**Background**

An appliance factory moves pressed panels on its own carts, now pushed by hand. It wants a low driverless transporter that drives under a cart, lifts it and carries it away. People walk the same aisles, and the factory's own fitters will do the upkeep.

**Goals**

- Carry 600 kg including the cart, its centre of mass up to 1.0 m above the floor and 100 mm off centre. The same load may also be set straight on the lowered transporter and lifted.
- Raise the cart's wheels at least 15 mm, within 5 s.
- Let the cart keep its heading while the transporter turns beneath it, and turn a cart by 90° within 4 s.
- Drive at 1.5 m/s empty and 1.0 m/s laden.
- Run 8 hours on a charge from the factory's 48 V, 30 A docks.
- With a flat battery, one person can set the cart down and push the transporter aside.

**Constraints**

- Carts are 1,100 by 1,300 mm. Standing, their flat tube underside is 338 mm above the floor, and their swivelling wheels leave 830 mm between them.
- The transporter turns on the spot within a 1,100 mm circle.
- Ramps reach 4 %; joints and dips reach 6 mm.
- Position codes lie on the floor and under the carts.
- The hall is dry, 5 to 35 °C, with metal dust in the air.
- ISO 3691-4 applies.
- The workshop hoist lifts 250 kg.
- 300 units a year.

The maker builds industrial vehicles. It has machining, sheet metal, welding, coating, electrical and assembly shops, and regular suppliers of castings, forgings, extrusions, gears, rubber, plastics, printed parts and circuit boards.

The designer's answer:

## What the cart and its load demand

The standing cart leaves 338 mm. I set the lowered deck at 300 and the stroke at 60, so the deck meets the cart after 38 mm and carries it up another 22.

I take the robot at 170 kg, so 770 kg, or 7.55 kN, rolls when laden. A laden stop at 0.9 m/s² would take 770 · 0.9 = 693 N. A 4 % ramp adds 302 N, so the drive wheels would have to hold 995 N. With polyurethane on dry concrete at a friction of about 0.6, they need 1.66 kN of weight on them. I size the grip for that, but set the stop to 0.5 m/s², which leaves something in hand for dust.

## Grip without lifting the robot off its casters

Two driven wheels on the middle line turn the robot about its own centre. Casters at the four corners hold up the tall load.

| Choice | Option | Verdict |
|---|---|---|
| Wheels | Drive wheels at one end, casters at the other | The turning centre leaves the middle, so the far end sweeps outside the circle |
| | Six wheels, the drives pressed down by springs | Springs set to 1.66 kN would carry the empty robot's whole 1.67 kN |
| | **Linked rockers** | Grip grows with the load |
| Lift | Four upright screws joined by a belt | They fit the height, but must keep in step under a tall stack, and the belt crosses the drives' space |
| | **One lying screw with four push links** | One motor, and the plate stays level |

Each side has two rockers, pivoted 210 mm before and behind the axle. The front one (the carrier) holds the drive wheel and a caster. The rear one holds the other caster and bears on the carrier through a shackle, turning 5/9 as far. The caster swivels lie 90 beyond the pivots. With equal caster loads F, a drive wheel carries (1 + 5/9) · 90/210 = 0.67 F, a quarter of its side's weight: 1.89 kN laden for the pair.

The rockers turn 2° each way. The wheel moves 210 · tan 2° = 7.3 mm and the casters on average 2.4 the other way, so they follow 9.8 mm of unevenness. A cellular polyurethane buffer springs each side.

## Lifting 600 kg from the lowest position

The nut pushes a carriage along two size 20 rails. Four links of 140 mm swing from 30° to 68° and raise the lifted plate; two arms of 300 keep it from running along. With about 40 kg of platform, 6.28 kN is lifted. The hardest moment is at the bottom: 6.28 / tan 30° = 10.9 kN at the nut. Links that started at 20° would need 17.3 kN, more than the drive's 15 kN rating.

With the load 100 mm off centre in the worst direction, one link takes 6.6 kN. On a 20 pin in a 15 long bush that is 22 MPa.

## Turning the cart

A slewing bearing between lifted plate and deck lets the robot turn under a cart that keeps its heading. The upward code camera stands still inside the bearing's 240 bore, so no slip ring is needed.

The deck's mats reach out to a radius of 306. In a 0.5 m/s² stop, a load 100 off centre and 640 above the mats needs 100 + 640 · 0.5/9.81 = 133.

## Drives

| Axis | Needed | Given |
|---|---|---|
| Each wheel | 19 N m up the ramp with 1.5 % rolling drag; 31 N m to stop down it | 750 W motor, 15:1: 33 N m rated, 98 peak |
| Lift | 10.9 kN | 400 W motor, 8:1 reducer, gears 30:45, screw 25 × 5: 15 kN rated |
| Turntable | 59 N m for 90° in 4 s (151 kg m² · 0.39 rad/s²), and 24 N m on the ramp | 400 W motor, 40:1 reducer, gears 20:140: 270 N m rated |

At the turntable's 400 N m current limit its reducer sees 400/7 = 57 N m, against 110 allowed. A pair of angular contact bearings in the bulkhead takes the screw's thrust. All motors have brakes; the lift cannot do without, since a ball screw runs back under load.

## Pieces at 300 robots a year

| Pieces | Material | Process, and what it asks |
|---|---|---|
| Base plate, ribs; side walls, edge rails | S355; S235 | Laser cut, the rails rolled, welded; seats for lift and rockers milled 1 deep afterwards |
| Carriers, rear rockers, bosses; caster seats | S355; S235 | Laser cut or turned, welded, then bored |
| Lift base, hinge plates | S355 | Laser cut, milled |
| Cross plate; links, arms, shackles | C45 | Milled; laser cut with both eyes bored in one set-up |
| Hinge seats | Cast steel | Investment cast: 3,600 a year of one shape; ears reamed in line |
| Pins; gears | 42CrMo4 | Turned, hardened, ground; gears hobbed |
| Clevises, bulkhead, tail housing | Aluminium 6061 | Milled |
| Lifted plate, deck, deck ring, trays | Aluminium 6061 | Laser cut, drilled; the lifted plate also milled |
| Wheel hubs; tyres | Aluminium 6061; TPU | Turned, flutes milled; injection moulded onto the hub |
| Posts, arm rests, gear sleeve, battery studs | 11SMnPb30 | Turned |
| Gussets, stops, bearing cap, camera bracket, switch flags, scanner stand and cradle | S235 | Laser cut, some bent |
| Harness plates, scanner bay | Aluminium 5052 | Laser cut; the bay bent |
| Shells, covers, skirt, gear guard | ABS | Vacuum formed, 3 mm; shell walls lean 2.5° to leave the tool |
| Button panels, bezels; lenses | ABS; PC | Injection moulded, with draft |
| Service cup | PA12 | Nylon powder printing, no tool |
| Mats; deck window; boards | NBR; acrylic; FR4 | Die cut; laser cut; etched |

Bought parts include motors, reducers, screw, rails, slewing bearing, twin-wheel casters rated 450 kg, a 48 V 30 Ah battery, sensors and contact edges.

## Seeing people, and stopping

A safety scanner looks out of a slot right across the front. Its plane starts at 192 mm and dips 2°, to 136 at 1.6 m. Contact edges wrap both ends. A stop eased to 0.5 m/s² for the dust takes 1.0²/1.0 = 1.0 m from 1.0 m/s laden, and 1.5²/1.0 = 2.25 m from 1.5 m/s empty. The scanner's fields reach 0.4 m further, for response and tolerance, and the laden one another 0.2 m, since the cart juts 164 mm ahead of the robot: 1.6 and 2.65 m. At the foot of a ramp the long one would meet the slope at 0.192/(0.035 + 0.04) = 2.56 m, so the robot comes to ramps at 1.0 m/s, empty too, with the short field. No scanner looks back, so reversing is held to 0.1 m/s. Even then a stop takes 0.1²/1.0 = 10 mm and the response time, while the contact edge's switching chamber is only 6 deep: it needs a deeper edge or a lower speed. With a cart on top that is not enough either: it juts 164 mm past the rear contact edge, and its corners swing round at a radius of 851, where nothing watches. Safety scanners at two opposite corners must replace the front one and see all round; their room beside the casters, and the blind spots behind the cart's legs, have to be worked out.

## Leads, heat and a flat battery

Long leads run in closed ducts on plates outside the lift. A cross duct lies 38 below the lowered turntable reducer. The platform's camera and switch leads hang in a loop between two clips; its motor leads hang free to their servo drive. There are no hoses. Because of the dust there is no fan: the servo drives shed heat into the base plate.

A cup in the left flank holds the isolator, a twin brake release and a 24 V rescue socket. A hand-held pack frees the wheels or lets the cart sink. With the front shell off and the lift's brake held free, an 8 mm key in the screw's end also winds the deck down.

## Assembly and service

1. Weld, mill and coat the frame; fit the servo drives and computers.
2. Build each side's rockers on the bench and lower them onto dowels.
3. Build the lift on its own base and bolt it in as one unit.
4. Fit sensors, ducts, leads, edges and deck; slide in the battery from the rear.
5. Fit shells, wheel covers and top covers. They come off with the deck in place.

Four M10 threads, open through the deck, take eyebolts for the hoist.

## Check against the brief

The corner scanners are not yet in the model that follows, and hold up its release. So do the deeper contact edge or slower reversing, the 0.5 m/s² stop, the limits of 1.5 and 1.0 m/s and their fields: its notes still have 0.9 m/s², and 1.9 and 1.2 m/s.

| Target | Verdict |
|---|---|
| 600 kg, also from the lowest position | Lift met: 10.9 of 15 kN. Worst caster load, an estimated 3.0 of 4.4 kN, to be tested |
| Tall, off-centre load | To be tested; a caster pair should lift only at about 1.7 m/s² |
| Wheels raised 15 mm in 5 s | Met: 22 mm; 63 mm of carriage at 20.8 mm/s is 3.0 s |
| Cart keeps its heading; 90° in 4 s | Met: about 2 s at rated torque |
| 1.5 and 1.0 m/s | Met on the level: the motors allow 1.9 (200 rpm on 180 mm); the safety controller has yet to be set to 1.5 empty and 1.0 laden. Missed at ramps, which the empty robot comes to at 1.0: the new scanners' tilt must let the long field clear the slope |
| 8 hours | Missed if it drives laden throughout: 1,440 Wh allows 180 W on average, but the 24 V supply takes up to 100 and rolling 7.55 kN · 1.5 % · 1.0 m/s = 113, before losses. The buyer has to give the hours of driving, or the pack must grow; then to be tested. The rear contacts are rated for the docks' 30 A |
| Under the cart | Met: 38 mm above, 696 wide over the wheel covers |
| 1,100 circle | Met: 972 over the contact edges |
| 4 % ramp | Torque met. A laden stop at 0.9 m/s² would need a friction of 995/1,890 = 0.53, and close to 0.6 with the load aft, since braking takes weight off the drive wheels. Dust leaves too little in hand for that, so the robot stops at 0.5 m/s², laden and empty: (385 + 302)/1,890 = 0.36, or 0.6 · 687/995 = 0.41 with the load aft, to be tested in the dust |
| 6 mm joints and dips | Travel met: 9.8; empty grip in a dip to be tested |
| Reads floor and cart codes | One camera looks down, one up; reading in the dust to be tested |
| Flat battery | To be tested |
| Dust and 35 °C | To be tested |
| ISO 3691-4 | Missed: people behind and beside a carried cart go unseen, and the contact edge is too shallow for reversing at 0.1 m/s. The rest to be tested |
| 250 kg hoist | 170 kg estimated; to be weighed |

The weak spots are the unwatched sides and rear of a carried cart, grip on a dusty ramp, slow reversing, and rockers whose behaviour in driving and turning on the spot is still only calculated.

design.py (build123d, millimetres) builds the pieces and their assembly, and ends with product, the parts list, where each made piece names the folder of its shop programs. Its other words: bodies: what moves as one, the first standing still; joins: how the copies of a body hold; joints: a tree, each at 0 in the pose drawn; stops: copies that meet at the end of a range; loops: pins that close a linkage; couples: gears, screws, belts and cables; rolls: how it runs on the floor; cables: drawn only; order: each copy with the way it comes from, and how far; show: about six seconds of the product at work; along: threaded on before the wire is fixed; bends: pressed aside as the other moves; carries: the load of its use; yearly: how many are made in a year; spec: the ratings, loads, sizes and flows of such a product; drives: what moves each axis; tools: tool points with their payload. Part 1 of 5:

FILE: design.py
"""Latent lifting AGV for 600 kg, raised under its cart. The service end (rear) faces -y, the scanner end +y."""

from cmath import phase, rect
from functools import cache
from math import acos, asin, cos, degrees, pi, radians, sin, sqrt, tan

from build123d import *


def grid(dx, dy, x=0, y=0):
    """The four corners of a dx by dy pattern about (x, y)."""
    return [(x + i * dx / 2, y + j * dy / 2) for j in (-1, 1) for i in (1, -1)]


def pair(dx, y=0):
    """Two points dx apart, right then left."""
    return [(dx / 2, y), (-dx / 2, y)]


def polar(r, angles):
    return [(r * cos(radians(a)), r * sin(radians(a))) for a in angles]


def bolt_circle(d, count, start=0):
    return polar(d / 2, [start + 360 * k / count for k in range(count)])


def shifted(points, *offsets):
    """A pattern repeated at each offset."""
    return [(x + dx, y + dy) for dx, dy in offsets for x, y in points]


def turned(points):
    """A pattern turned by a quarter."""
    return [(-y, x) for x, y in points]


# ---- Standards
CENTRE = [(0, 0)]
SIDES = (1, -1)  # right, left
PITCH = {3: 0.5, 4: 0.7, 5: 0.8, 6: 1, 8: 1.25, 10: 1.5}  # ISO 261 coarse
CLEAR = {3: 3.4, 4: 4.5, 5: 5.5, 6: 6.6, 8: 9, 10: 11}  # ISO 273 medium
COUNTERBORE = 9.5  # for ISO 4762 M5
SUNK_HEAD = 2.24  # ISO 10642 head, in diameters
LEAD_IN = 0.5  # chamfer of seats and shaft ends
EDGE_BREAK, CORNER_BREAK = 0.4, 2  # chamfer of the cut edges, and radius of the corners, that a hand meets
PLAY = 0.04  # running and slip fits, off the shaft
FLOAT = 1  # room for a part that finds its own place
CLIP_PLAY = 0.1  # a circlip in its groove
BOND = 0.2  # glue line

# ---- Shells and covers
BODY_L, BODY_W, CORNER_R = 950, 670, 50  # the ends are arcs about the centre
SHELL_Z, SHELL_TOP, SHOULDER_R = 55, 270, 10
WALL, SEAM = 3, 1
DRAFT = 2.5  # the walls lean in to leave the forming tool
HATCH_W, HATCH_L, HATCH_R = 540, 610, 130  # opening in the shells' top flange
TOP_INSET, TOP_H, TOP_SLOPE, TOP_R = 20, 12, 35, 8
TOP_HOLE_D = 522
DIMPLE_D = 16  # screw wells of the top cover
POSTS = grid(564, 320) + grid(324, 644)  # cover posts
POST_D = 12
WINDOW_R = 4
ARCH_R = 104  # wheel opening behind its cover
WHEEL_COVER_R, WHEEL_BOSS_R, WHEEL_COVER_H, WHEEL_COVER_DROP = 135, 114, 12, 55
WHEEL_COVER_HOLES = polar(125, (-10, 30, 70, 110, 150, 190))
SILL_HOLES, COVER_HOLE = pair(560, -22), 4.8  # ISO 273 coarse for M4
PORT_W = 116  # display, charging recess and camera window
CHARGE_Z, CHARGE_H, CHARGE_Y, CONTACT_X = 106, 84, 436, 23
DISPLAY_Z, DISPLAY_H, DISPLAY_Y, DISPLAY_T = 201, 88, 449, 14
DISPLAY_HOLES, CHARGE_HOLES = grid(90, 60), pair(76)
TAIL_W, TAIL_H = 30, 20  # their plugs pass through the bezel
EYE_Z, EYE_H, EYE_Y = 146, 64, 461  # depth camera window
BEZEL_LAP, BEZEL_WALL, BEZEL_DRAFT = 7, 2.5, 1  # glue flange behind a window
BEZEL_R = 1.5  # between the floor and the walls of a recess; one wall more behind it
SLOT_Z, SLOT_H, SLOT_END = 208, 46, 127  # scanner slot
PORT_CAP_AT, PORT_CAP_D, PORT_CAP_T = (-107, DISPLAY_Z), 66, 1.5  # round cap beside the display
PORT_GRIP_D, PORT_GRIP_DEPTH = 16, 2.5  # finger recess in its middle
PORT_HOLE_D = 56  # it covers the pack's socket for a hand charger
SERVICE_Y, SERVICE_Z, SERVICE_L, SERVICE_H = -268, 198, 86, 56  # window in the left flank for isolator, brake release and rescue socket
EDGE_T, EDGE_Z, EDGE_H, EDGE_END = 16, 27, 27, 306  # contact edges, of one section round both corners
EDGE_SEAT_W, EDGE_BACK, EDGE_SKIN = 656, 7, 3  # the frame's width behind them, and the walls of their switching chamber
EDGE_SCREW_ANGLES, EDGE_SCREW_Z, EDGE_BOOT, BOOT_ANGLE = (-36, -12, 12, 36), 44, 7, -21
CORNER_SCREW_ANGLE = 80  # the last screw of a strip, about the corner's centre
STRIP_T, STRIP_NECK, STRIP_BARB = 4, 12, 0.8  # the carrier strip that an edge clips onto

# ---- Corner lights and button panels, in a frame that faces out of the rear right corner
LAMP_ANGLE, LAMP_R, LAMP_Z = 28, 450, 140
PANEL_OUTLINE = [(-87, -32), (97, -32), (97, 38), (-47, 38)]
STRIP_OUTLINE = [(-103, -76), (112, -76), (112, -56), (-91, -56)]
PANEL_WALL, LENS_WALL, MOULD_DRAFT, LAMP_REACH = 3.5, 2, 2, 26
PANEL_LAP, LENS_LAP, LENS_GAP = 6, 6, 0.3
PANEL_R = 2  # between its floor and walls; one wall more behind it
BUTTONS = [(-35, 1), (19, 1)]
BUTTON_D, BUTTON_HOLE, BUTTON_DEPTH = 22, 22.3, 30  # IEC 60947-5-1
GRILLE, GRILLE_W, GRILLE_L = [(56 + 9 * k, 2) for k in range(4)], 4, 42
VENTS, VENT_L, VENT_W = [(-10, -44), (66, -44)], 34, 5  # slits between each rear panel and its light strip
LIGHT_BOARD_L, LIGHT_BOARD_W, BOARD_T = 170, 14, 1.6
LIGHT_BOARD_AT, LIGHT_BOARD_Z, LIGHT_HOLES = (5, -66), 8, pair(120)
LENS_BOSS_D, LENS_PILOT, LENS_PILOT_DEPTH = 6, 2.3, 8

# ---- Frame
FLOOR_GAP, BASE_T = 25, 8
BASE_TOP = FLOOR_GAP + BASE_T
SKIM, SKIM_MARGIN = 1, 3  # seats for the lift and the rockers, milled after welding
SKIM_Z = BASE_TOP - SKIM
BASE_R, BASE_W = 470, 666
WHEEL_NOTCH, REDUCER_NOTCH = (240, 184), (154, 90)  # inner x and length
BATTERY_WINDOW = (190, 110)
RIB_X, RIB_L, RIB_H = 146, 810, 45
CROSS_RIB_Y, CROSS_RIB_L, CROSS_RIB_H = 164, 88, 38  # one beside each rocker clevis
SILL_T, SILL_L, SILL_TOP, SILL_ARCH = 4, 606, -8, (100, 145)  # side walls, from the axle
RAIL_H = 21  # rolled rails behind the whole length of the contact edges
CORNER_ANGLE = degrees(asin((EDGE_SEAT_W / 2 - CORNER_R) / (BASE_R - CORNER_R)))  # where an end's arc runs into its corner
CASTERS = grid(490, 600)
CASTER_D, CASTER_W, CASTER_H, CASTER_TRAIL, CASTER_BLADE = 75, 24, 95, 24, 12  # twin wheels, which roll round the swivel instead of scrubbing
CASTER_TRACK = CASTER_BLADE + CASTER_W + 0.2
CASTER_PLATE, CASTER_PLATE_T, CASTER_HOLES, CASTER_WELL = (96, 80), 4, grid(76, 60), 142
CASTER_SEAT_T = 10
POST_L = SHELL_TOP - WALL - BASE_TOP

# ---- Servo motors: flange, pilot, bolt circle, screw, shaft, shaft length, stator and brake lengths
BIG = dict(side=80, pilot=70, circle=90, screw=5, shaft=19, reach=35, stator=100, brake=38)  # 750 W
SMALL = dict(side=60, pilot=50, circle=70, screw=4, shaft=14, reach=30, stator=80, brake=33)  # 400 W
MOTOR_FLANGE, ENCODER_L, PLUG_W, PLUG_H, PLUG_L = 8, 22, 16, 16, 18

# ---- Drive wheels and suspension
TRACK, WHEEL_D, WHEEL_W = 580, 180, 50
AXLE_Z = WHEEL_D / 2
HUB_D, HUB_RIM_D, HUB_WEB, HUB_PILOT, HUB_CORNER = 164, 148, 12, 40, 3
HUB_HOLES, HUB_WINDOWS, HUB_WINDOW_D = bolt_circle(54, 8), bolt_circle(106, 6), 25
HUB_GROOVES, HUB_GROOVE_W, HUB_GROOVE_D = (-15, 0, 15), 4, 158  # they hold the tread sideways
HUB_FLUTE_D, HUB_FLUTE_DEPTH, HUB_FLUTE_COUNT = 16, 2.5, 12  # flutes across the rim, which pass the torque to the tread
HUB_FLUTES = bolt_circle(HUB_D + HUB_FLUTE_D - 2 * HUB_FLUTE_DEPTH, HUB_FLUTE_COUNT)
MOTOR_TILT = 15
REDUCER_D, REDUCER_L, REDUCER_PILOT, REDUCER_INPUT = 98, 88, 70, (85, -48)
REDUCER_CIRCLE = 84
REDUCER_HOLES = bolt_circle(REDUCER_CIRCLE, 6)
WHEEL_RATIO = 15
CARRIER_X, CARRIER_T, CARRIER_R = 245, 12, 56
FLANGE_FACE = TRACK / 2 - HUB_WEB / 2 - CARRIER_X

# Each side has two rockers. The carrier holds the drive wheel and the front caster; the rear rocker holds the rear caster and
# bears on the carrier through a shackle. The pivots lie close to the casters, so the drive wheels take a quarter of the weight:
# under a tall 600 kg stack they slide before a caster lifts, which takes 1.7 m/s2 either way. A buffer springs and damps each side.
ROCKER_Y, ROCKER_Z, ROCK = 210, 70, 2  # pivots; 2 degrees each way follow 10 mm of bump or dip
WEB_X = CARRIER_X + CARRIER_T / 2
ROCKER_PIVOTS = grid(2 * WEB_X, 2 * ROCKER_Y)
CLEVIS_W, CLEVIS_L, CLEVIS_H, CLEVIS_R, CLEVIS_GAP, CLEVIS_FLOOR = 100, 52, 56, 18, 68, 8
CLEVIS_OFFSET = 8  # its foot stands back from the pin, clear of the swivelling caster
CLEVIS_Y = ROCKER_Y - CLEVIS_OFFSET
CLEVIS_FEET = grid(2 * WEB_X, 2 * CLEVIS_Y)
CLEVIS_DOWELS = pair((CLEVIS_W + CLEVIS_GAP) / 2)
CLEVIS_HOLES = shifted(turned(pair(34)), *CLEVIS_DOWELS)
FLANGED_BUSH = (30, 1.5, 20)  # ISO 3547 flanged bush 20 x 23: flange, its thickness, length under it
BOSS_D, BOSS_L, WELD_GAP = 34, CLEVIS_GAP - 2 * FLANGED_BUSH[1] - 0.4, 0.2
SHACKLE_AIM = 60  # it points at the pivots' line so far before the axle: the rear rocker turns 5/9 as far as the carrier
SHACKLE_LEAN, SHACKLE_FROM, SHACKLE_L = 50, 130, 55
EYE_R, SHACKLE_SEAT_D, SHACKLE_HEAD_D, SHACKLE_PLAY, PRESS = 24, 24, 28, 0.5, 0.05
SHACKLE_SEAT_L = CARRIER_T + SHACKLE_PLAY
TONGUE_L, TONGUE_W, JAW_MOUTH, JAW_END = 140, 30, 127, 165  # the carrier's tongue ends the travel in the rear rocker's jaw
BUFFER_Y, BUFFER_D, BUFFER_H, BUFFER_STUD, HEEL_W = -107, 20, 16, 8, 24  # a heel of the tongue squeezes it by 11 as the casters rise
BUFFERS = pair(2 * WEB_X, BUFFER_Y)
# Side views about the axle
PIVOT_DROP, SEAT_LEVEL, HEEL_DROP = ROCKER_Z - AXLE_Z, CASTER_H + CASTER_SEAT_T - AXLE_Z, AXLE_Z - BASE_TOP - BUFFER_H
LOW_EYE, HIGH_EYE = shifted(polar(SHACKLE_FROM, [90 + SHACKLE_LEAN]) + polar(SHACKLE_FROM + SHACKLE_L, [90 + SHACKLE_LEAN]), (SHACKLE_AIM, PIVOT_DROP))
CASTER_ARM = [(224, -48), (238, PIVOT_DROP), (250, SEAT_LEVEL), (332, SEAT_LEVEL), (332, 32), (255, 56)]
CARRIER_OUTLINE = [(0, -32), (155, -28), (193, -48), *CASTER_ARM, (165, 32), (0, 32)]
ROCKER_OUTLINE = [(-JAW_MOUTH, -48), (-JAW_MOUTH, 36), (-72, 88), (-90, 118), (-190, 52), *[(-y, z) for y, z in reversed(CASTER_ARM)]]
ROCKER_JIG_HOLES = [(-125, 68), (-252, 36)]  # they hold the rear rocker for welding and boring


def tongue_level(angle):
    """Height of the tongue's tip in the rear rocker's jaw when the carrier has turned its wheel up by angle."""
    front, rear = complex(ROCKER_Y, PIVOT_DROP), complex(-ROCKER_Y, PIVOT_DROP)
    eye, tip = (front + (p - front) * rect(1, -radians(angle)) - rear for p in (complex(*LOW_EYE), -TONGUE_L))
    nose = complex(*HIGH_EYE) - rear
    turn = phase(eye) + acos((abs(eye) ** 2 + abs(nose) ** 2 - SHACKLE_L**2) / (2 * abs(eye) * abs(nose))) - phase(nose)
    return (rear + tip * rect(1, -turn)).imag


JAW_LOW, JAW_HIGH = tongue_level(-ROCK) - TONGUE_W / 2, tongue_level(ROCK) + TONGUE_W / 2

# ---- Lift
STROKE = 60
BED_T, BED_W, BED_REAR, BED_FRONT = 12, 276, -125, 298  # lift base
BED_TOP = SKIM_Z + BED_T
UPRIGHT_Z = BED_TOP - SKIM  # the screw's housings stand on seats that are milled with the rails' grooves
BED_HOLES = pair(160, -100) + pair(170, 100) + pair(170, 180) + pair(230, 284)
DOWELS, DOWEL_D, DOWEL_L, DOWEL_DEPTH = [(0, -105), (0, 225)], 8, 16, 11
DOWEL_SLOT = (10, DOWEL_D + PLAY)  # the second dowel of a pair enters a slot that points at the first
BED_WINDOWS = [(95, 100, 50), (-62, 100, 44)]  # y, width, length
SIGHT_D = 50  # the floor camera looks through both plates
LINK_X, ARM_X, PIN_SPAN = 114, 62, 260
LINK_L, ARM_L, LINK_W, LINK_T, LINK_LOW = 140, 300, 38, 15, 30  # the links lie at 30 degrees when down
LINK_RISE = LINK_L * sin(radians(LINK_LOW)) + STROKE
LINK_RUN = sqrt(LINK_L**2 - LINK_RISE**2)
ARM_RUN = sqrt(ARM_L**2 - STROKE**2)
PIN_D, PIN_HEAD_D, PIN_HEAD_T, PIN_TIP, BUSH_D = 20, 25, 3, 4.7, 23  # ISO 3547 bush 20 x 23
SEAT_W, SEAT_L, SEAT_FOOT, SEAT_RISE, SEAT_R, SEAT_GAP = 48, 70, 10, 32, 18, 16
CLIP_OUTER, CLIP_D, CLIP_T, PIN_END_PLAY = 25, 19, 1.2, 0.3  # DIN 471, 20
CLIP_GROOVE, PIN_GRIP = CLIP_T + CLIP_PLAY, SEAT_W + PIN_END_PLAY
ROCKER_GRIP, SHACKLE_GRIP = CLEVIS_W + PIN_END_PLAY, SHACKLE_SEAT_L + LINK_T + 2 * SHACKLE_PLAY
TAIL_CLIP = (19, 14.3, 1)  # DIN 471, 15
SEAT_HOLES, SEAT_DOWELS = grid(32, 54), turned(pair(48))  # a dowel in a hole places each seat, one in a slot squares its pin
GUIDE_W, GUIDE_H, GUIDE_L, GUIDE_PITCH = 20, 17.5, 360, 60  # size 20 profile rail, ISO 12090-1
RUNNER_W, RUNNER_L, RUNNER_H, RUNNER_HOLES, RUNNER_THREAD = 44, 78, 30, grid(32, 36), 6  # its block
RUNNER_SPAN = 206
GUIDE_REAR, GUIDE_LET_IN, GUIDE_ROOM = -98, 3, 0.5  # each rail is screwed down against the inner flank of a milled groove, with room outboard
GUIDE_GROOVES, GUIDE_GROOVE_W = pair(2 * LINK_X + GUIDE_ROOM), GUIDE_W + GUIDE_ROOM
GUIDE_Z = BED_TOP - GUIDE_LET_IN
GUIDE_HOLES = [(0, GUIDE_PITCH * (k + 0.5)) for k in range(6)]
SLIDE_Z, SLIDE_T, SLIDE_GRIP = GUIDE_Z + RUNNER_H, 14, 6.8  # hinge plates
LOW_PIN_Z = SLIDE_Z + SLIDE_T + SEAT_RISE
TOP_PIN_Z = LOW_PIN_Z + LINK_RISE
ARM_PIN_Z = TOP_PIN_Z - STROKE
SCREW_Z, SCREW_D, SCREW_LEAD = 95, 25, 5
NUT_D, NUT_L, NUT_FLANGE_D, NUT_FLANGE_T, NUT_FLATS = 40, 51, 62, 10, 48  # DIN 69051-5, 25 x 5
NUT_ROOM_D = NUT_D + FLOAT  # the screw centres the nut, 0.3 each way in its flange holes, before these screws clamp it
NUT_HOLES = polar(25.5, (-45, 0, 45, 135, 180, 225))
CROSS_Y, CROSS_T, CROSS_LET_IN, CROSS_END_H = 23, 30, 3, 32  # cross plate, from the hinge plates' middle
CROSS_H, CROSS_BELLY, CROSS_CROWN, CROSS_R = 70, 156, 80, 11
CROSS_SOLE = SLIDE_Z + SLIDE_T - CROSS_LET_IN - SCREW_Z
CROSS_HOLES = pair(24, CROSS_Y + CROSS_T / 2)
BULKHEAD_Y, BULKHEAD_T, BULKHEAD_W, BULKHEAD_H = 260, 35, 176, 181
BULKHEAD_FEET, BULKHEAD_DOWELS = (76, 36, -36, -76), pair(112, BULKHEAD_T / 2)
ARM_PIN_Y = BULKHEAD_Y - SEAT_RISE
THRUST = (20, 47, 14)  # ISO 15, size 204
TAIL = (15, 35, 11)  # ISO 15, size 202
THRUST_SHOULDER_D, TAIL_SHOULDER_D = 38, 28
CAP_D, CAP_T, CAP_HOLES = 74, 6, bolt_circle(60, 4, 45)
TAIL_Y, TAIL_T, TAIL_HOUSING_W, TAIL_HOUSING_H, TAIL_FEET = 36, 20, 70, 78, (24, -24)
GUSSET_L = 85
GUSSET_OUTLINE = [(0, 0), (0, 97), (-22, 97), (-GUSSET_L, 32), (-GUSSET_L, 0)]
GUSSET_FEET, GUSSET_BOLTS = (-18, -60), (47, 82)
LIFT_MODULE, LIFT_TEETH, LIFT_PINION_TEETH, GEAR_W, LIFT_RATIO = 2, 45, 30, 20, 8
GEAR_CENTRES = LIFT_MODULE * (LIFT_TEETH + LIFT_PINION_TEETH) / 2
GEAR_OFFSET, SLEEVE_D, TAB_T = 42, 27, 1  # from the bulkhead's inner face
BACKLASH = 0.1
CRANK_HEX, CRANK_DEPTH, CRANK_HOLE = 8, 8, 11  # an ISO 2936 key in the screw's end, through the guard, winds the deck down
GUARD_SPAN, GUARD_R, GUARD_H, GUARD_DRAFT, GUARD_SOLE = 62, 54, 39.5, 3, 42  # guard over the gears
GUARD_FLANGE_R, GUARD_FLANGE_Y, GUARD_HOLES = 67, 48, shifted(polar(61, (0, 90, 180)), (0, GUARD_SPAN))
NECK_D, OUTPUT_D, NECK_HOLES, INLINE_L = 50, 14, bolt_circle(70, 4, 45), 70  # size 60 planetary reducer
KEYS = {14: (5, 3, 2.3), 19: (6, 3.5, 2.8), 20: (6, 3.5, 2.8)}  # DIN 6885: width, depth in shaft, depth in hub
KEY_L, SLEW_KEY_L = 16, 32
REST_D, REST_Y = 20, 15  # hard stops under the swing arms
REST_L = ARM_PIN_Z - LINK_W / 2 - BED_TOP
OVERTRAVEL = 3  # of the carriage, past the raised position to its hard stops
STOP_W, STOP_L, STOP_H, STOP_HOLES = 24, 44, 25, turned(pair(28))  # they meet the cross plate beside the nut
STOPS = pair(100, round(LINK_RUN) + CROSS_Y - OVERTRAVEL - STOP_L / 2)
TOP_STOP = STOPS[0][1] + STOP_L / 2 - LINK_RUN - CROSS_Y
FLAG_T, FLAG_W, FLAG_HOLES = 1.5, 12, [(17, 0), (29, 0)]
FLAG_PROFILE = [(0, -31), (0, 0), (35, 0)]
FLAG_X, FLAG_Y = 81, -68  # y from the hinge plate's middle
SWITCH_HOLES = turned(pair(22))


def carriage_travel(drop):
    """How far the carriage runs forward to let the deck down by drop."""
    arm_run = sqrt(ARM_L**2 - (STROKE - drop) ** 2)
    return sqrt(LINK_L**2 - (LINK_RISE - drop) ** 2) - LINK_RUN - (arm_run - ARM_RUN)


TRAVEL = carriage_travel(STROKE)
LIFT_SWITCHES = [(FLAG_X, round(LINK_RUN + FLAG_Y + run)) for run in (0, TRAVEL)]
DOWN_SWITCH = (-40, 158)  # under the cross plate when the deck is down

# ---- Turntable and deck
PLATE_Z, PLATE_T, PLATE_W, PLATE_L = TOP_PIN_Z + SEAT_RISE, 15, 290, 340  # lifted plate
PLATE_TOP = PLATE_Z + PLATE_T
NOSE_W, NOSE_END = 88, 244
UPPER_SEATS = grid(2 * LINK_X, PIN_SPAN) + pair(2 * ARM_X, ARM_PIN_Y - ARM_RUN)
CABLE_WAY = (85, 45, 36)  # x, y, diameter
SLEW_MODULE, SLEW_TEETH, SLEW_PINION_TEETH, SLEW_RATIO = 2.5, 140, 20, 40
SLEW_CENTRES = SLEW_MODULE * (SLEW_TEETH + SLEW_PINION_TEETH) / 2
SLEW_BORE, SLEW_RACE, SLEW_H, SLEW_STEP = 240, 285, 27, 5
SLEW_INNER_HOLES, SLEW_OUTER_HOLES = bolt_circle(260, 8, 22.5), bolt_circle(312, 8, 22.5)
SLEW_DOWELS = bolt_circle(260, 2)
ANGLE_W, ANGLE_L, ANGLE_INPUT = 80, 118, (60, -82)  # size 80 right-angle reducer
ANGLE_NECK_D, ANGLE_OUTPUT_D, ANGLE_HOLES, SLEW_PINION_W = 60, 20, bolt_circle(90, 4, 45), 36
RING_D, RING_BORE, RING_T = 338, 286, 20
HOIST_THREAD, HOIST_HOLES = 10, bolt_circle(312, 4, 45)  # for four M10 x 28 eyebolts, which hoist or tow the robot, or draw its lift
RING_Z = PLATE_TOP + SLEW_STEP + SLEW_H
DECK_Z, DECK_D, DECK_T, DECK_BORE, DECK_CHAMFER = RING_Z + RING_T, 620, 10, 100, 1
MAT_D, MAT_BORE, MAT_T, MAT_COUNT, MAT_GAP = 612, 400, 4, 6, 4
DECK_TOP = DECK_Z + DECK_T + MAT_T
SKIRT_D, SKIRT_BORE, SKIRT_H, SKIRT_DRAFT, SKIRT_HOLES = 510, 440, 64, 3, bolt_circle(464, 6, 30)
PANE_D, PANE_T = 120, 3  # window over the upward camera
ZERO_R = 99  # the turntable's zero switch

# ---- Electrics: length, width, height and the sockets on top
SERVO_DRIVE = (104, 80, 34, [(x, y) for y in (25, 0, -25) for x in (-20, 0, 20, 40)])
MOTOR_SOCKETS, MOTOR_SOCKET_D = [(40, 25), (40, -25)], 17
COMPUTER = (90, 48, 64, [(x, y) for y in (10, -10) for x in (-30, -10, 10, 30)])
SAFETY = (90, 48, 54, [(x, y) for y in (15, 0, -15) for x in (-30, -15, 0, 15, 30)])
CONVERTER = (58, 50, 29, [(x, y) for y in (15, -15) for x in (-20, 0, 20)] + CENTRE)
RADIO = (58, 44, 24, [(-20, 0), (0, 0), (20, 0)])
CONTACTOR = (50, 44, 53, grid(30, 20) + [(0, 10)])
PRECHARGE = (50, 24, 25, [(-15, 0), (0, 0), (15, 0)])
RESISTOR = (58, 24, 22, CENTRE)
DIODES = (58, 22, 22, [(x, 0) for x in (-22.5, -7.5, 7.5, 22.5)])  # they join the converter's and the rescue socket's 24 V
JUNCTION = (58, 36, 16, [(x, y) for y in (10, -10) for x in (-22.5, -7.5, 7.5, 22.5)])
ISOLATOR = (44, 48, 38, [(-10, 12), (10, 12), (-10, -13)])  # its terminals are on its back
KNOB_D, KNOB_H, ISOLATOR_HOLES = 34, 20, [(17, 19), (-17, -19)]
FUSE = (56, 24, 23, [(-20, 0), (20, 0)])
BRANCH_FUSE = (46, 18, 15, [(-15, 0), (0, 0), (15, 0)])
FOOT_L, FOOT_T, SOCKET_D, SOCKET_H = 14, 3, 11, 8
SERVO_DRIVES_AT, COMPUTER_AT, SAFETY_AT = pair(140, -180), (115, 365), (-115, 365)
CONTACTOR_AT, PRECHARGE_AT, CONVERTER_AT, RESISTOR_AT = (-200, -75), (-200, -115), (200, -75), (200, -115)  # on the base plate
DIODES_AT = (197.5, -143)
FUSE_AT, BRANCH_FUSE_AT, JUNCTION_AT = (25, 80), (20, -35), (-27.5, 80)  # on the trays
TRAY_Z, TRAY_T, TRAY_HOLES = 158, 6, [(-66, 56), (53, 61), (-68, -45)]  # on posts over the rear rockers
TRAY_OUTLINE = [(-75, -53), (-15, -53), (61, -35), (61, 69), (23, 69), (23, 98), (-75, 98)]  # about the rear right caster
TRAY_POSTS = [(s * x, y) for s in SIDES for x, y in shifted(TRAY_HOLES, CASTERS[0])]
CUP_X, CUP_DEPTH, CUP_FOOT, CUP_FOOT_T, CUP_HOLES = -297, 26, (80, 26), 4, [(-11, -18), (49, -18)]  # service cup behind its window
ISOLATOR_AT, RELEASE_AT, RESCUE_AT = (17, 0), (-26, -10), (-23, 17)  # in its floor
RESCUE_D, RESCUE_HOLE, RESCUE_FLANGE_D, RESCUE_REACH = 12, 12.3, 16, 14  # M12 power plug, IEC 61076-2-111
SHELL_JUNCTIONS_AT = [(-277.5, 145), (-277.5, 65)]  # inside a flank of each shell, from the axle
BATTERY_W, BATTERY_L, BATTERY_H, BATTERY_Y = 276, 156, 184, -327
BATTERY_HOLES, BATTERY_FOOT = grid(220, 176), 20  # two screws at the rear; the front feet slide under studs
STUD_D, STUD_NECK, STUD_GAP, STUD_H = 18, 10, 3.3, 7
BATTERY_SOCKETS = [(-1, 62, 107), (-1, 62, 167), (-1, 32, 157), (1, 62, 107), (1, 62, 167)]  # side, y, z
BOARD_L, BOARD_W, BOARD_AT, BOARD_HOLES, BOARD_LIFT = 130, 80, (-7.5, 8), grid(120, 40), 8
BOARD_SOCKETS = [(15 * k - 52.5, y) for y in (33, -33) for k in range(8)]
# The scan plane leaves the slot and dips to 150 at 1.2 m, the laden field's end, well under the top of the lying 200 mm test piece of ISO 3691-4.
SCAN_Z, SCAN_RISE, SCAN_DIP = 192, 67, 2
CRADLE_T, CRADLE_W, CRADLE_H, CRADLE_RISE = 3, 84, 34, 22  # the scanner's cradle straddles the stand
CRADLE_HOLES, CRADLE_SET, CRADLE_ROOM_D = pair(50), 2.5, 13  # four screws clamp it in upright slots, which set pitch, roll and height
CRADLE_Z = SCAN_Z - SCAN_RISE - CRADLE_RISE
STAND_T, STAND_W, STAND_Y, STAND_SPAN, STAND_FLANGE = 4, 110, 400, 122, 25  # scanner stand
STAND_TOP = 118
STAND_H = STAND_TOP - BASE_TOP
STAND_HOLES, BAY_HOLES = grid(154, 80), grid(92, 60, 0, -14)
SCANNER_Y, SCANNER_W, SCANNER_BASE, SCANNER_D, SCANNER_H, SCANNER_HOLES = 386, 80, 43, 62, 95, grid(56, 56)
DEPTH_Y, DEPTH_W, DEPTH_T, DEPTH_HOLES = 443, 90, 25, pair(45)
BAY_T, BAY_Y = 2, 337
BAY_Z = SLOT_Z - SLOT_H / 2 - BAY_T
BAY_PROFILE = [(0, SHELL_TOP - WALL - 2 - BAY_Z), (0, BAY_T / 2), (135, BAY_T / 2)]
HARNESS_X, HARNESS_T, HARNESS_HOLES = RIB_X + BASE_T / 2, 3, [(y, 35) for y in (-110, 110, 270)]
HARNESS_OUTLINE = [(-125, 25), (125, 25), (125, 46), (225, 46), (225, 25), (305, 25), (305, 198), (255, 198), (255, 132), (20, 132), (20, 160), (-10, 160), (-10, 132),
                   (-145, 132), (-145, 106), (-125, 106)]
HARNESS_SHELF = (280, 152)  # radio and front junction stand here, under the hatch's corners
DUCT_W, DUCT_WALL, DUCT_NUT_D, DUCT_NUT_H = 25, 1.2, 7, 5  # closed trunking
SIDE_DUCT_L, SIDE_DUCT_H, SIDE_DUCT_HOLES, SIDE_DUCT_NOTCH = 425, 20, pair(380), 50
SIDE_DUCT_AT = (57.5, (LOW_PIN_Z + ARM_PIN_Z) / 2 - BASE_TOP)  # on a harness plate, in the band that neither row of hinge seats enters
CROSS_DUCT_L, CROSS_DUCT_H, CROSS_DUCT_HOLES, CROSS_DUCT_Y = 100, 30, pair(70), -235  # it takes the bus under the turntable's reducer
CLIP_W, CLIP_BAND, CLIP_TAIL = 10, 1, 5  # P-clips
BUNDLE_D, MOTOR_LEAD_D, LEAD_D = 8, 10, 4  # their sizes
LOOP_TOP_AT, LOOP_FOOT_AT = (120, 5), (5, 150)  # screws of the clips at both ends of the platform's loop
BUNDLE_CLIPS_AT, MOTOR_CLIPS_AT, LEAD_CLIPS_AT = [(70, -40), (70, -88)], [(-71, -50)], [(-32, -100), (-12, 200), (-12, 220)]  # on the lift base
CAMERA_W, CAMERA_H, CAMERA_HOLES = 44, 30, pair(28)  # code cameras
HOOD_T, HOOD_H, HOOD_SPAN, HOOD_FLANGE, HOOD_HOLES = 2, 55, 58, 19, pair(82)  # floor camera bracket


def hat_profile(span, height, flange, t):
    """Middle line of a hat section that stands on z = 0."""
    half = [(span / 2, height - t / 2), (span / 2, t / 2), (span / 2 + flange, t / 2)]
    return [(-x, z) for x, z in reversed(half)] + half


STAND_PROFILE = hat_profile(STAND_SPAN, STAND_H, STAND_FLANGE, STAND_T)
CRADLE_PROFILE = shifted(hat_profile(STAND_SPAN + STAND_T + CRADLE_T, CRADLE_H, 0, CRADLE_T)[1:-1], (0, CRADLE_RISE - CRADLE_H))
HOOD_PROFILE = hat_profile(HOOD_SPAN, HOOD_H, HOOD_FLANGE, HOOD_T)

# ---- Cart, pallet and load
CART_W, CART_L, TUBE, TUBE_WALL, CART_BARS = 1100, 1300, 30, 2, 7
CART_TOP = DECK_TOP + TUBE
BEARERS = pair(90)  # lengthwise tubes that rest on the mats out to their rim
LEG, LEG_L = 60, 150
LEGS = grid(CART_W - LEG, CART_L - LEG)
SOLE, SOLE_T, SOLE_BOLTS = 104, 8, grid(82, 82)
SOLE_Z = DECK_TOP - LEG_L - SOLE_T
CART_WHEEL_D, CART_WHEEL_W, CART_CASTER_H, CART_TRAIL = 150, 50, 180, 25
CART_SWIVELS = (0, 0, -50, 140)
CART_GAP = SOLE_Z - CART_CASTER_H  # its wheels hang so far above the floor
HOOP_W, HOOP_H = 150, 570
PALLET, PALLET_H, PALLET_DECK, PALLET_AT = 1000, 148, 26, (25, -125)
PALLET_GAP, PALLET_MIDDLE, PALLET_R = 265, 175, 20  # fork openings and the block between them
SHEET, SHEET_T = 920, 3
LOAD_AT, LOAD_L, LOAD_PAIRS, LOAD_PITCH = (22, -130), 860, 12, 93
LOAD_WIDE, LOAD_NARROW, LOAD_RIM, LOAD_SHIFT = 625, 565, 50, 22


# ================================================================ Features


def frame(origin, z=(0, 0, 1), x=(1, 0, 0)):
    return Plane(origin, x_dir=x, z_dir=z)


def under(z=0):
    """The plane of an underside: its x is the piece's, its y the piece's -y."""
    return frame((0, 0, z), (0, 0, -1))


def boss(d, z0, z1, at=CENTRE, plane=Plane.XY, mode=Mode.ADD):
    with Locations(*[plane.location * Pos(x, y, (z0 + z1) / 2) for x, y in at]):
        Cylinder(d / 2, z1 - z0, mode=mode)


def bore(d, z0, z1, at=CENTRE, plane=Plane.XY):
    boss(d, z0, z1, at, plane, Mode.SUBTRACT)


def pad(w, l, z0, z1, at=CENTRE, plane=Plane.XY, mode=Mode.ADD):
    with Locations(*[plane.location * Pos(x, y, (z0 + z1) / 2) for x, y in at]):
        Box(w, l, z1 - z0, mode=mode)


def pocket(w, l, z0, z1, at=CENTRE, plane=Plane.XY):
    pad(w, l, z0, z1, at, plane, Mode.SUBTRACT)


def blind_thread(size, depth, at, plane):
    """Tapped holes into the face on plane, drilled three pitches deeper."""
    bore(size, -depth, 0, at, plane)
    bore(round(size - PITCH[size] + 0.01, 1), -depth - 3 * PITCH[size], 0, at, plane)


def blind_dowel(at, plane):
    """Reamed holes into the face on plane, drilled 2 deeper."""
    bore(DOWEL_D, -DOWEL_DEPTH, 0, at, plane)
    bore(DOWEL_D - 0.2, -DOWEL_DEPTH - 2, 0, at, plane)


def dowel_slot(at, depth, plane, angle=0):
    """A slot for a dowel into the face on plane, at an angle to its x."""
    with BuildPart() as slot:
        with BuildSketch(plane):
            with Locations(at):
                SlotOverall(*DOWEL_SLOT, rotation=angle)
        extrude(amount=-depth)
    return slot.part


def cone_mouth(d, z, way=1, at=CENTRE, plane=Plane.XY):
    """A 90 degree countersink or lead-in, d across at the face z that looks up (1) or down (-1)."""
    depth = min(d / 2 - 1, 6)
    with Locations(*[plane.location * Pos(x, y, z - way * depth / 2) * Rot(90 - 90 * way, 0, 0) for x, y in at]):
        Cone(d / 2 - depth, d / 2, depth, mode=Mode.SUBTRACT)


def sunk_holes(size, t, way, at):
    bore(CLEAR[size], 0, t, at)
    cone_mouth(SUNK_HEAD * size, t if way > 0 else 0, way, at)


def eased_holes(d, t, way, at):
    """Through holes whose mouths are chamfered on the face that lies open."""
    bore(d, 0, t, at)
    cone_mouth(d + 2 * EDGE_BREAK, t if way > 0 else 0, way, at)


def rounded_outline(points, r, grow=0):
    with BuildSketch() as sketch:
        Polygon(*points, align=None)
        if grow:
            offset(amount=grow, kind=Kind.INTERSECTION)
        fillet(sketch.vertices(), max(r + grow, 1.5))
    return sketch.sketch


def plan(radius, width, corner):
    """The robot's outline from above: arcs at the ends, straight sides, round corners."""
    with BuildSketch() as sketch:
        Circle(radius)
        Rectangle(width, 3 * radius, mode=Mode.INTERSECT)
        fillet(sketch.vertices(), corner)
    return sketch.sketch


def folded(profile, t, r, width):
    """Sheet bent along a middle line of (x, z) points, with inside radius r."""
    with BuildPart() as sheet:
        with BuildSketch(Plane.XZ):
            with BuildLine():
                FilletPolyline(*profile, radius=r + t / 2)
            trace(line_width=t)
        extrude(amount=width / 2, both=True)
    return sheet.part


def dish(d, height, slope, r):
    """A tapered round with a rounded top edge, standing on z = 0."""
    with BuildPart() as solid:
        Cone(d / 2, d / 2 - height * tan(radians(slope)), height, align=(Align.CENTER, Align.CENTER, Align.MIN))
        fillet(solid.edges().sort_by(Axis.Z)[-1], r)
    return solid.part


def gear_outline(module, teeth):
    """Involute teeth of 20 degrees, the first on +x."""
    pitch_r = module * teeth / 2
    base, tip, root = pitch_r * cos(radians(20)), pitch_r + module, pitch_r - 1.25 * module
    foot = max(base, root)

    def flank(r, tooth, side):
        pressure = acos(min(base / r, 1))
        half = (pi * module / 2 - BACKLASH) / (2 * pitch_r) + tan(radians(20)) - radians(20) - tan(pressure) + pressure
        angle = 2 * pi * tooth / teeth + side * half
        return r * cos(angle), r * sin(angle)

    edges = []
    for k in range(teeth):
        for side in (-1, 1):
            edges.append(Edge.make_three_point_arc(*[flank(r, k, side) for r in (foot, pitch_r, tip)]))
            if foot > root:
                edges.append(Edge.make_line(flank(root, k, side), flank(foot, k, side)))
        edges.append(Edge.make_three_point_arc(*[flank(tip, k, side) for side in (-1, 0, 1)]))
        edges.append(Edge.make_line(flank(root, k, 1), flank(root, k + 1, -1)))
    return Face(Wire(edges))


def keyway(shaft, z0, z1):
    width, _, depth = KEYS[shaft]
    pocket(shaft / 2 + depth, width, z0, z1, [((shaft / 2 + depth) / 2, 0)])


# ================================================================ Skin

LEAN = tan(radians(DRAFT))
REAR = frame((0, 0, 0), (0, -1, 0))  # x across, y up, z out of the end
LAMPS = [
    frame(
        (s * LAMP_R * sin(radians(LAMP_ANGLE)), -LAMP_R * cos(radians(LAMP_ANGLE)), LAMP_Z),
        (s * sin(radians(LAMP_ANGLE)), -cos(radians(LAMP_ANGLE)), 0),
        (cos(radians(LAMP_ANGLE)), s * sin(radians(LAMP_ANGLE)), 0),
    )
    for s in SIDES
]
FLANKS = [frame((s * (BODY_W / 2 - (AXLE_Z - SHELL_Z) * LEAN), 0, AXLE_Z), (s, 0, LEAN), (0, s, 0)) for s in SIDES]
SERVICE = frame((CUP_X, SERVICE_Y, SERVICE_Z), (-1, 0, 0), (0, -1, 0))  # the service cup's floor: x aft, y up, z out of the left flank
REAR_WINDOWS = [(CHARGE_Z, PORT_W, CHARGE_H), (DISPLAY_Z, PORT_W, DISPLAY_H)]
FRONT_WINDOWS = [(EYE_Z, PORT_W, EYE_H), (SLOT_Z, 2 * SLOT_END, SLOT_H)]


@cache
def skin(inset=0, bottom=SHELL_Z):
    """The body as one solid, or what lies inset inside it."""
    low = inset + (bottom - SHELL_Z) * LEAN
    with BuildPart() as body:
        with BuildSketch(Plane.XY.offset(bottom)):
            add(plan(BODY_L / 2 - low, BODY_W - 2 * low, CORNER_R - low))
        extrude(amount=SHELL_TOP - inset - bottom, taper=DRAFT)
        fillet(body.edges().group_by(Axis.Z)[-1], max(SHOULDER_R - inset, 1))
    return body.part


def lamp_skin(inset):
    return skin(inset, 0).moved(LAMPS[0].location.inverse())


def end_windows(windows):
    with BuildSketch() as sketch:
        for z, width, height in windows:
            with Locations((0, z)):
                RectangleRounded(width, height, WINDOW_R)
    return sketch.sketch


def corner_windows(side, slot):
    with BuildSketch() as sketch:
        for outline, gap in ((PANEL_OUTLINE, 0), (STRIP_OUTLINE, LENS_GAP)):
            add(rounded_outline([(side * x, y) for x, y in outline][::side], WINDOW_R, gap))
        if slot:
            add(end_windows([(SLOT_Z - LAMP_Z, 2 * SLOT_END, SLOT_H)]))
        else:
            with Locations(*[(side * x, y) for x, y in VENTS]):
                SlotOverall(VENT_L, VENT_W)
    return sketch.sketch


def end_shell(windows, slot):
    with BuildPart() as shell:
        add(skin())
        add(skin(WALL, 0), mode=Mode.SUBTRACT)
        split(bisect_by=REAR.offset(SEAM / 2))
        with BuildSketch(Plane.XY.offset(SHELL_TOP)):
            RectangleRounded(HATCH_W, HATCH_L, HATCH_R)
        extrude(amount=-2 * WALL, mode=Mode.SUBTRACT)
        bore(CLEAR[5], SHELL_TOP - WALL, SHELL_TOP, POSTS)
        with BuildSketch(REAR):
            add(end_windows(windows))
        extrude(amount=BODY_L, mode=Mode.SUBTRACT)
        for side, lamp in zip(SIDES, LAMPS):
            with BuildSketch(lamp):
                add(corner_windows(side, slot))
            extrude(amount=LAMP_REACH, both=True, mode=Mode.SUBTRACT)
        bore(2 * ARCH_R, -BODY_W, BODY_W, [(0, AXLE_Z)], Plane.YZ)
        for flank in FLANKS:
            bore(COVER_HOLE, -2 * WALL, WALL, WHEEL_COVER_HOLES + SILL_HOLES, flank)
    return shell.part


def make_rear_shell():
    with BuildPart() as shell:
        add(end_shell(REAR_WINDOWS, slot=False))
        bore(PORT_HOLE_D, 0, BODY_L, [PORT_CAP_AT], REAR)
        with BuildSketch(SERVICE):
            RectangleRounded(SERVICE_L, SERVICE_H, WINDOW_R)
        extrude(amount=2 * CUP_DEPTH, mode=Mode.SUBTRACT)
    return shell.part


def make_port_cap():
    """Soft, and drawn as it lies on the shell."""
    with BuildPart() as cap:
        boss(PORT_CAP_D, CHARGE_Y, BODY_L / 2, [PORT_CAP_AT], REAR)
        add(skin(), mode=Mode.SUBTRACT)
        boss(PORT_HOLE_D + 0.4, CHARGE_Y, BODY_L / 2, [PORT_CAP_AT], REAR)
        add(skin(2 * WALL), mode=Mode.SUBTRACT)
        add(skin(-PORT_CAP_T), mode=Mode.INTERSECT)
        x, z = PORT_CAP_AT
        r = BODY_L / 2 - (z - SHELL_Z) * LEAN + PORT_CAP_T
        bore(PORT_GRIP_D, -PORT_GRIP_DEPTH, WALL, plane=radial(degrees(asin(x / r)), r, z))
    return cap.part


def make_front_shell():
    return end_shell(FRONT_WINDOWS, slot=True)


def top_form(inset, below=0):
    """The top cover as a solid with its screw wells, or what lies inset inside it."""
    slope = radians(TOP_SLOPE)
    low = TOP_INSET + inset / cos(slope) - below * tan(slope)
    well = DIMPLE_D / 2 + inset * tan(pi / 4 - slope / 2)
    with BuildPart() as form:
        with BuildSketch(Plane.XY.offset(-below)):
            add(plan(BODY_L / 2 - low, BODY_W - 2 * low, CORNER_R - low))
        extrude(amount=TOP_H - inset + below, taper=TOP_SLOPE)
        fillet(form.edges().group_by(Axis.Z)[-1], TOP_R - inset)
        with Locations(*[(x, y, WALL - inset + TOP_H / 2) for x, y in POSTS]):
            Cone(well, well + TOP_H * tan(slope), TOP_H, mode=Mode.SUBTRACT)
        fillet([e for w in form.faces().sort_by(Axis.Z)[-1].inner_wires() for e in w.edges()], 2 * WALL - inset)
    return form.part


def make_top_cover():
    """One of two like halves, which come off under the raised deck."""
    with BuildPart() as cover:
        add(top_form(0))
        add(top_form(WALL, 1), mode=Mode.SUBTRACT)
        split(bisect_by=REAR.offset(SEAM / 2))
        bore(TOP_HOLE_D, 0, TOP_H)
        bore(CLEAR[5], 0, TOP_H, POSTS)
    return cover.part


def wheel_cover_form(inset):
    """The wheel cover's boss on its flange, or the tool face inset under it."""
    with BuildPart() as form:
        boss(2 * WHEEL_COVER_R + 20 * inset, -WALL * bool(inset), WALL - inset)
        with Locations((0, 0, WALL - inset)):
            add(dish(2 * (WHEEL_BOSS_R - inset * tan(radians(45 - TOP_SLOPE / 2))), WHEEL_COVER_H - WALL, TOP_SLOPE, TOP_R - inset))
    return form.part


def make_wheel_cover():
    with BuildPart() as cover:
        add(wheel_cover_form(0))
        add(wheel_cover_form(WALL), mode=Mode.SUBTRACT)
        split(bisect_by=Plane.XZ.offset(WHEEL_COVER_DROP), keep=Keep.BOTTOM)
        bore(COVER_HOLE, 0, WALL, WHEEL_COVER_HOLES)
    return cover.part


def drafted(outline, grow, z0, z1, draft=MOULD_DRAFT, r=0):
    """A window's outline, grown, that narrows from z0 to z1 by the mould's draft; r rounds its lower edge."""
    with BuildPart() as prism:
        with BuildSketch(Plane.XY.offset(z0)):
            add(rounded_outline(outline, WINDOW_R, grow))
        extrude(amount=z1 - z0, taper=draft)
        if r:
            fillet(prism.edges().group_by(Axis.Z)[0], r)
    return prism.part


def panel_recess():
    return drafted(PANEL_OUTLINE, 0, LAMP_REACH, PANEL_WALL, r=PANEL_R)


@cache
def make_right_button_panel():
    with BuildPart() as panel:
        add(drafted(PANEL_OUTLINE, PANEL_LAP, LAMP_REACH, 0, BEZEL_DRAFT))
        add(lamp_skin(WALL + BOND + PANEL_WALL), mode=Mode.SUBTRACT)
        add(drafted(PANEL_OUTLINE, PANEL_WALL, LAMP_REACH, 0, r=PANEL_R + PANEL_WALL))
        add(lamp_skin(WALL + BOND), mode=Mode.INTERSECT)
        add(panel_recess(), mode=Mode.SUBTRACT)
        bore(BUTTON_HOLE, 0, PANEL_WALL, BUTTONS)
        with BuildSketch():
            with Locations(*GRILLE):
                SlotOverall(GRILLE_L, GRILLE_W, rotation=90)
        extrude(amount=PANEL_WALL, mode=Mode.SUBTRACT)
    return panel.part


def make_left_button_panel():
    with BuildPart() as panel:
        mirror(make_right_button_panel(), about=Plane.YZ)
    return panel.part


def lens_hollow():
    return drafted(STRIP_OUTLINE, -LENS_WALL, 0, LAMP_REACH) & lamp_skin(LENS_WALL)


@cache
def make_right_lens():
    with BuildPart() as lens:
        extrude(rounded_outline(STRIP_OUTLINE, WINDOW_R, LENS_LAP), amount=LAMP_REACH)
        add(lamp_skin(WALL + BOND), mode=Mode.INTERSECT)
        add(drafted(STRIP_OUTLINE, 0, 0, LAMP_REACH))
        add(lamp_skin(WALL + BOND + LENS_WALL), mode=Mode.SUBTRACT)
        add(lens_hollow(), mode=Mode.SUBTRACT)
        with BuildSketch(Plane.XY.offset(LAMP_REACH)):
            with Locations(*shifted(LIGHT_HOLES, LIGHT_BOARD_AT)):
                Circle(LENS_BOSS_D / 2)
        extrude(amount=LIGHT_BOARD_Z - LAMP_REACH, taper=1)
        add(lamp_skin(0), mode=Mode.INTERSECT)
        bore(LENS_PILOT, LIGHT_BOARD_Z, LIGHT_BOARD_Z + LENS_PILOT_DEPTH, shifted(LIGHT_HOLES, LIGHT_BOARD_AT))
    return lens.part


def make_left_lens():
    with BuildPart() as lens:
        mirror(make_right_lens(), about=Plane.YZ)
    return lens.part

REAR_RECESSES = [(CHARGE_Z, CHARGE_H, CHARGE_Y), (DISPLAY_Z, DISPLAY_H, DISPLAY_Y)]  # level, height and floor
FRONT_RECESSES = [(EYE_Z, EYE_H, EYE_Y)]


def port_recess(z, height, floor, grow=0):
    with BuildPart() as recess:
        with BuildSketch(REAR.offset(BODY_L / 2)):
            with Locations((0, z)):
                RectangleRounded(PORT_W + 2 * grow, height + 2 * grow, WINDOW_R + grow)
        extrude(amount=floor - BODY_L / 2, taper=BEZEL_DRAFT)
        fillet(recess.edges().group_by(Axis.Y)[-1], BEZEL_R + grow)
    return recess.part


def bezel(recesses):
    """A glue flange behind the shell with a recess at each window."""
    with BuildPart() as part:
        for z, height, floor in recesses:
            pad(PORT_W + 2 * BEZEL_LAP, height + 2 * BEZEL_LAP, CHARGE_Y, BODY_L / 2, [(0, z)], REAR)
        add(skin(WALL + BOND + BEZEL_WALL, 0), mode=Mode.SUBTRACT)
        for z, height, floor in recesses:
            add(port_recess(z, height, floor - WALL, BEZEL_WALL))
        add(skin(WALL + BOND, 0), mode=Mode.INTERSECT)
        for recess in recesses:
            add(port_recess(*recess), mode=Mode.SUBTRACT)
    return part.part


def make_rear_bezel():
    with BuildPart() as part:
        add(bezel(REAR_RECESSES))
        for z, floor, holes in ((CHARGE_Z, CHARGE_Y, CHARGE_HOLES), (DISPLAY_Z, DISPLAY_Y, DISPLAY_HOLES)):
            bore(CLEAR[4], floor - WALL, floor, shifted(holes, (0, z)), REAR)
            pocket(TAIL_W + 1, TAIL_H + 1, floor - WALL, floor, [(0, z)], REAR)
    return part.part


def make_front_bezel():
    with BuildPart() as part:
        add(bezel(FRONT_RECESSES))
        with BuildSketch(REAR.offset(EYE_Y)):
            with Locations((0, STAND_TOP + DEPTH_T / 2)):
                SlotOverall(DEPTH_W, DEPTH_T)
        extrude(amount=-WALL, mode=Mode.SUBTRACT)
    return part.part


def make_scanner_bay():
    """Floor and back wall of the scanner slot; x points forward."""
    inset = WALL + 1 + (SHELL_TOP - SHELL_Z) * LEAN
    outline = plan(BODY_L / 2 - inset, BODY_W - 2 * inset, CORNER_R - inset)
    with BuildPart() as bay:
        add(folded(BAY_PROFILE, BAY_T, BAY_T, BODY_W - 2 * inset - 22))
        with BuildSketch():
            with Locations((-BAY_Y, 0)):
                add(outline, rotation=90)
        extrude(amount=SHELL_TOP, mode=Mode.INTERSECT)
        bore(SCANNER_D + 4 * CRADLE_SET, 0, BAY_T, [(SCANNER_Y - BAY_Y + round((BAY_Z - CRADLE_Z) * tan(radians(SCAN_DIP))), 0)])
        floor, wall = bay.faces().filter_by(Plane.XY).sort_by(Axis.Z)[1], bay.faces().filter_by(Plane.YZ).sort_by(Axis.X)[-1]
        roots = [floor.edges().sort_by(Axis.X)[0], wall.edges().sort_by(Axis.Z)[0]]
        chamfer([e for e in floor.edges() + wall.edges() if e not in roots], EDGE_BREAK)  # on the side that the slot lays open
        bore(CLEAR[4], 0, BAY_T, [(y + STAND_Y - BAY_Y, x) for x, y in BAY_HOLES])
    return bay.part


def radial(angle, r, z):
    """A plane that faces out of the rear arc."""
    return frame((r * sin(radians(angle)), -r * cos(radians(angle)), z), (sin(radians(angle)), -cos(radians(angle)), 0), (0, 0, 1))


EDGE_SCREW_SEATS = [radial(angle, BASE_R, EDGE_SCREW_Z) for angle in EDGE_SCREW_ANGLES] + [
    Plane(Pos(radial(s * CORNER_ANGLE, BASE_R - CORNER_R, 0).origin) * radial(s * CORNER_SCREW_ANGLE, CORNER_R, EDGE_SCREW_Z).location) for s in SIDES]
BOOT_SEAT = radial(BOOT_ANGLE, BASE_R, EDGE_SCREW_Z)


def end_band(inner, outer, z, height, short=0):
    """A band about level z round the frame's rear end and both its corners, from inner to outer outside the frame."""
    with BuildPart() as band:
        with BuildSketch(Plane.XY.offset(z)):
            for out, mode in ((outer, Mode.ADD), (inner, Mode.SUBTRACT)):
                add(plan(BASE_R + out, EDGE_SEAT_W + 2 * out, CORNER_R + out), mode=mode)
        extrude(amount=height / 2, both=True)
        split(bisect_by=REAR.offset(EDGE_END + short))
    return band.part


def edge_strip_form():
    return end_band(0, STRIP_T, EDGE_SCREW_Z, STRIP_NECK) + end_band(STRIP_T / 2, STRIP_T, EDGE_SCREW_Z, STRIP_NECK + 2 * STRIP_BARB)


def make_edge_strip():
    with BuildPart() as strip:
        add(edge_strip_form())
        for seat in EDGE_SCREW_SEATS:
            bore(CLEAR[4], -1, STRIP_T, plane=seat)
            cone_mouth(SUNK_HEAD * 4 + 1, STRIP_T + 0.5, plane=seat)
        bore(7, -1, STRIP_T + 1, plane=BOOT_SEAT)  # the edge's lead
    return strip.part


def make_contact_edge():
    """Its sealed profile clips over the strip from end to end, and covers the strip's screws."""
    level = EDGE_Z + EDGE_H / 2
    with BuildPart() as edge:
        with BuildSketch(Plane.XY.offset(EDGE_Z)):
            add(plan(BASE_R + EDGE_T, EDGE_SEAT_W + 2 * EDGE_T, CORNER_R + EDGE_T))
        extrude(amount=EDGE_H)
        fillet(edge.edges().filter_by(Plane.XY), 4)
        extrude(plan(BASE_R, EDGE_SEAT_W, CORNER_R), amount=SHELL_Z, mode=Mode.SUBTRACT)
        split(bisect_by=REAR.offset(EDGE_END))
        add(edge_strip_form(), mode=Mode.SUBTRACT)
        boss(6.5, -EDGE_BOOT, STRIP_T + 1, plane=BOOT_SEAT)  # its lead's boot
        add(end_band(EDGE_BACK, EDGE_T - EDGE_SKIN, level, EDGE_H - 2 * EDGE_SKIN, EDGE_SKIN), mode=Mode.SUBTRACT)  # switching chamber
    return edge.part


# ================================================================ Frame


def unit_holes(unit):
    return pair(unit[0] + FOOT_L)


BASE_SEATS = [((0, (BED_REAR + BED_FRONT) / 2), BED_W, BED_FRONT - BED_REAR, 11)] + [(at, CLEVIS_W, CLEVIS_L, 9) for at in CLEVIS_FEET]  # middle, size, corner
BASE_DOWELS = DOWELS + shifted(CLEVIS_DOWELS, *CLEVIS_FEET)
BASE_CORNERS = [(BASE_W / 2, EDGE_END - SEAM), (BASE_W / 2, WHEEL_NOTCH[1] / 2), (WHEEL_NOTCH[0], REDUCER_NOTCH[1] / 2)]


def milled_seats(seats, z):
    with BuildSketch(Plane.XY.offset(z)) as sketch:
        for at, width, length, corner in seats:
            with Locations(at):
                RectangleRounded(width + 2 * SKIM_MARGIN, length + 2 * SKIM_MARGIN, corner)
    return sketch.sketch


def make_base_plate():
    with BuildPart() as plate:
        with BuildSketch() as outline:
            add(plan(BASE_R, EDGE_SEAT_W, CORNER_R))
            Rectangle(BASE_W, 2 * (EDGE_END - SEAM))
            for inner, length in (WHEEL_NOTCH, REDUCER_NOTCH):
                with Locations(*pair(BASE_W)):
                    RectangleRounded(BASE_W - 2 * inner, length, BASE_T, mode=Mode.SUBTRACT)
            fillet([v for v in outline.vertices() if (round(abs(v.X)), round(abs(v.Y))) in BASE_CORNERS], CORNER_BREAK)
            with Locations((0, BATTERY_Y)):
                RectangleRounded(*BATTERY_WINDOW, 20, mode=Mode.SUBTRACT)
        extrude(outline.sketch, amount=BASE_T)
        bore(CASTER_WELL, 0, BASE_T, CASTERS)
        bore(SIGHT_D, 0, BASE_T)
        chamfer(plate.edges().filter_by(Plane.XY), EDGE_BREAK)
        extrude(milled_seats(BASE_SEATS, BASE_T), amount=-SKIM, mode=Mode.SUBTRACT)
        eased_holes(DOWEL_D, BASE_T, -1, BASE_DOWELS)
        eased_holes(6, BASE_T, -1, shifted(BATTERY_HOLES, (0, BATTERY_Y)) + BUFFERS)
        eased_holes(5, BASE_T, -1, shifted(STAND_HOLES, (0, STAND_Y)))
        eased_holes(4, BASE_T, -1, shifted(unit_holes(SERVO_DRIVE), *SERVO_DRIVES_AT) + shifted(turned(unit_holes(COMPUTER)), COMPUTER_AT, SAFETY_AT))
        for unit, at in ((CONTACTOR, CONTACTOR_AT), (PRECHARGE, PRECHARGE_AT), (CONVERTER, CONVERTER_AT), (RESISTOR, RESISTOR_AT), (DIODES, DIODES_AT)):
            eased_holes(4, BASE_T, -1, shifted(unit_holes(unit), at))
        sunk_holes(8, BASE_T, -1, shifted(CLEVIS_HOLES, *CLEVIS_FEET) + BED_HOLES)
        sunk_holes(5, BASE_T, -1, POSTS + TRAY_POSTS)
        sunk_holes(4, BASE_T, -1, shifted(CROSS_DUCT_HOLES, (0, CROSS_DUCT_Y)))
    return plate.part


def make_long_rib():
    with BuildPart() as rib:
        with BuildSketch() as outline:
            Rectangle(RIB_L, RIB_H, align=(Align.CENTER, Align.MIN))
            chamfer(outline.vertices().group_by(Axis.Y)[-1], 30)
        extrude(amount=BASE_T)
        bore(4, 0, BASE_T, HARNESS_HOLES)
    return rib.part


def make_cross_rib():
    with BuildPart() as rib:
        with BuildSketch() as outline:
            Rectangle(CROSS_RIB_L, CROSS_RIB_H, align=Align.MIN)
            chamfer(outline.vertices().group_by(Axis.Y)[-1].sort_by(Axis.X)[-1], 25)
        extrude(amount=BASE_T)
    return rib.part


def make_side_wall():
    """Sill and wheel arch, leaning with the shells; the origin is on the axle."""
    foot = round((BASE_TOP - AXLE_Z + (WALL + SILL_T) * sin(radians(DRAFT))) / cos(radians(DRAFT)), 2)
    with BuildPart() as wall:
        with BuildSketch():
            Circle(SILL_ARCH[1])
            with Locations((0, SILL_TOP)):
                RectangleRounded(SILL_L, 100, 10, align=(Align.CENTER, Align.MAX))
            Circle(SILL_ARCH[0], mode=Mode.SUBTRACT)
            with Locations((0, foot)):
                Rectangle(BODY_L, BODY_L, align=(Align.CENTER, Align.MAX), mode=Mode.SUBTRACT)
        extrude(amount=SILL_T)
        chamfer(wall.edges().filter_by(Plane.XY), EDGE_BREAK)
        bore(4, 0, SILL_T, WHEEL_COVER_HOLES + SILL_HOLES)
    return wall.part


def make_edge_rail():
    with BuildPart() as rail:
        add(end_band(-SILL_T, 0, BASE_TOP + RAIL_H / 2, RAIL_H))
        for seat in EDGE_SCREW_SEATS:
            bore(4, -2 * SILL_T, 1, plane=seat)
        bore(7, -2 * SILL_T, 1, plane=BOOT_SEAT)  # the edge's lead
    return rail.part
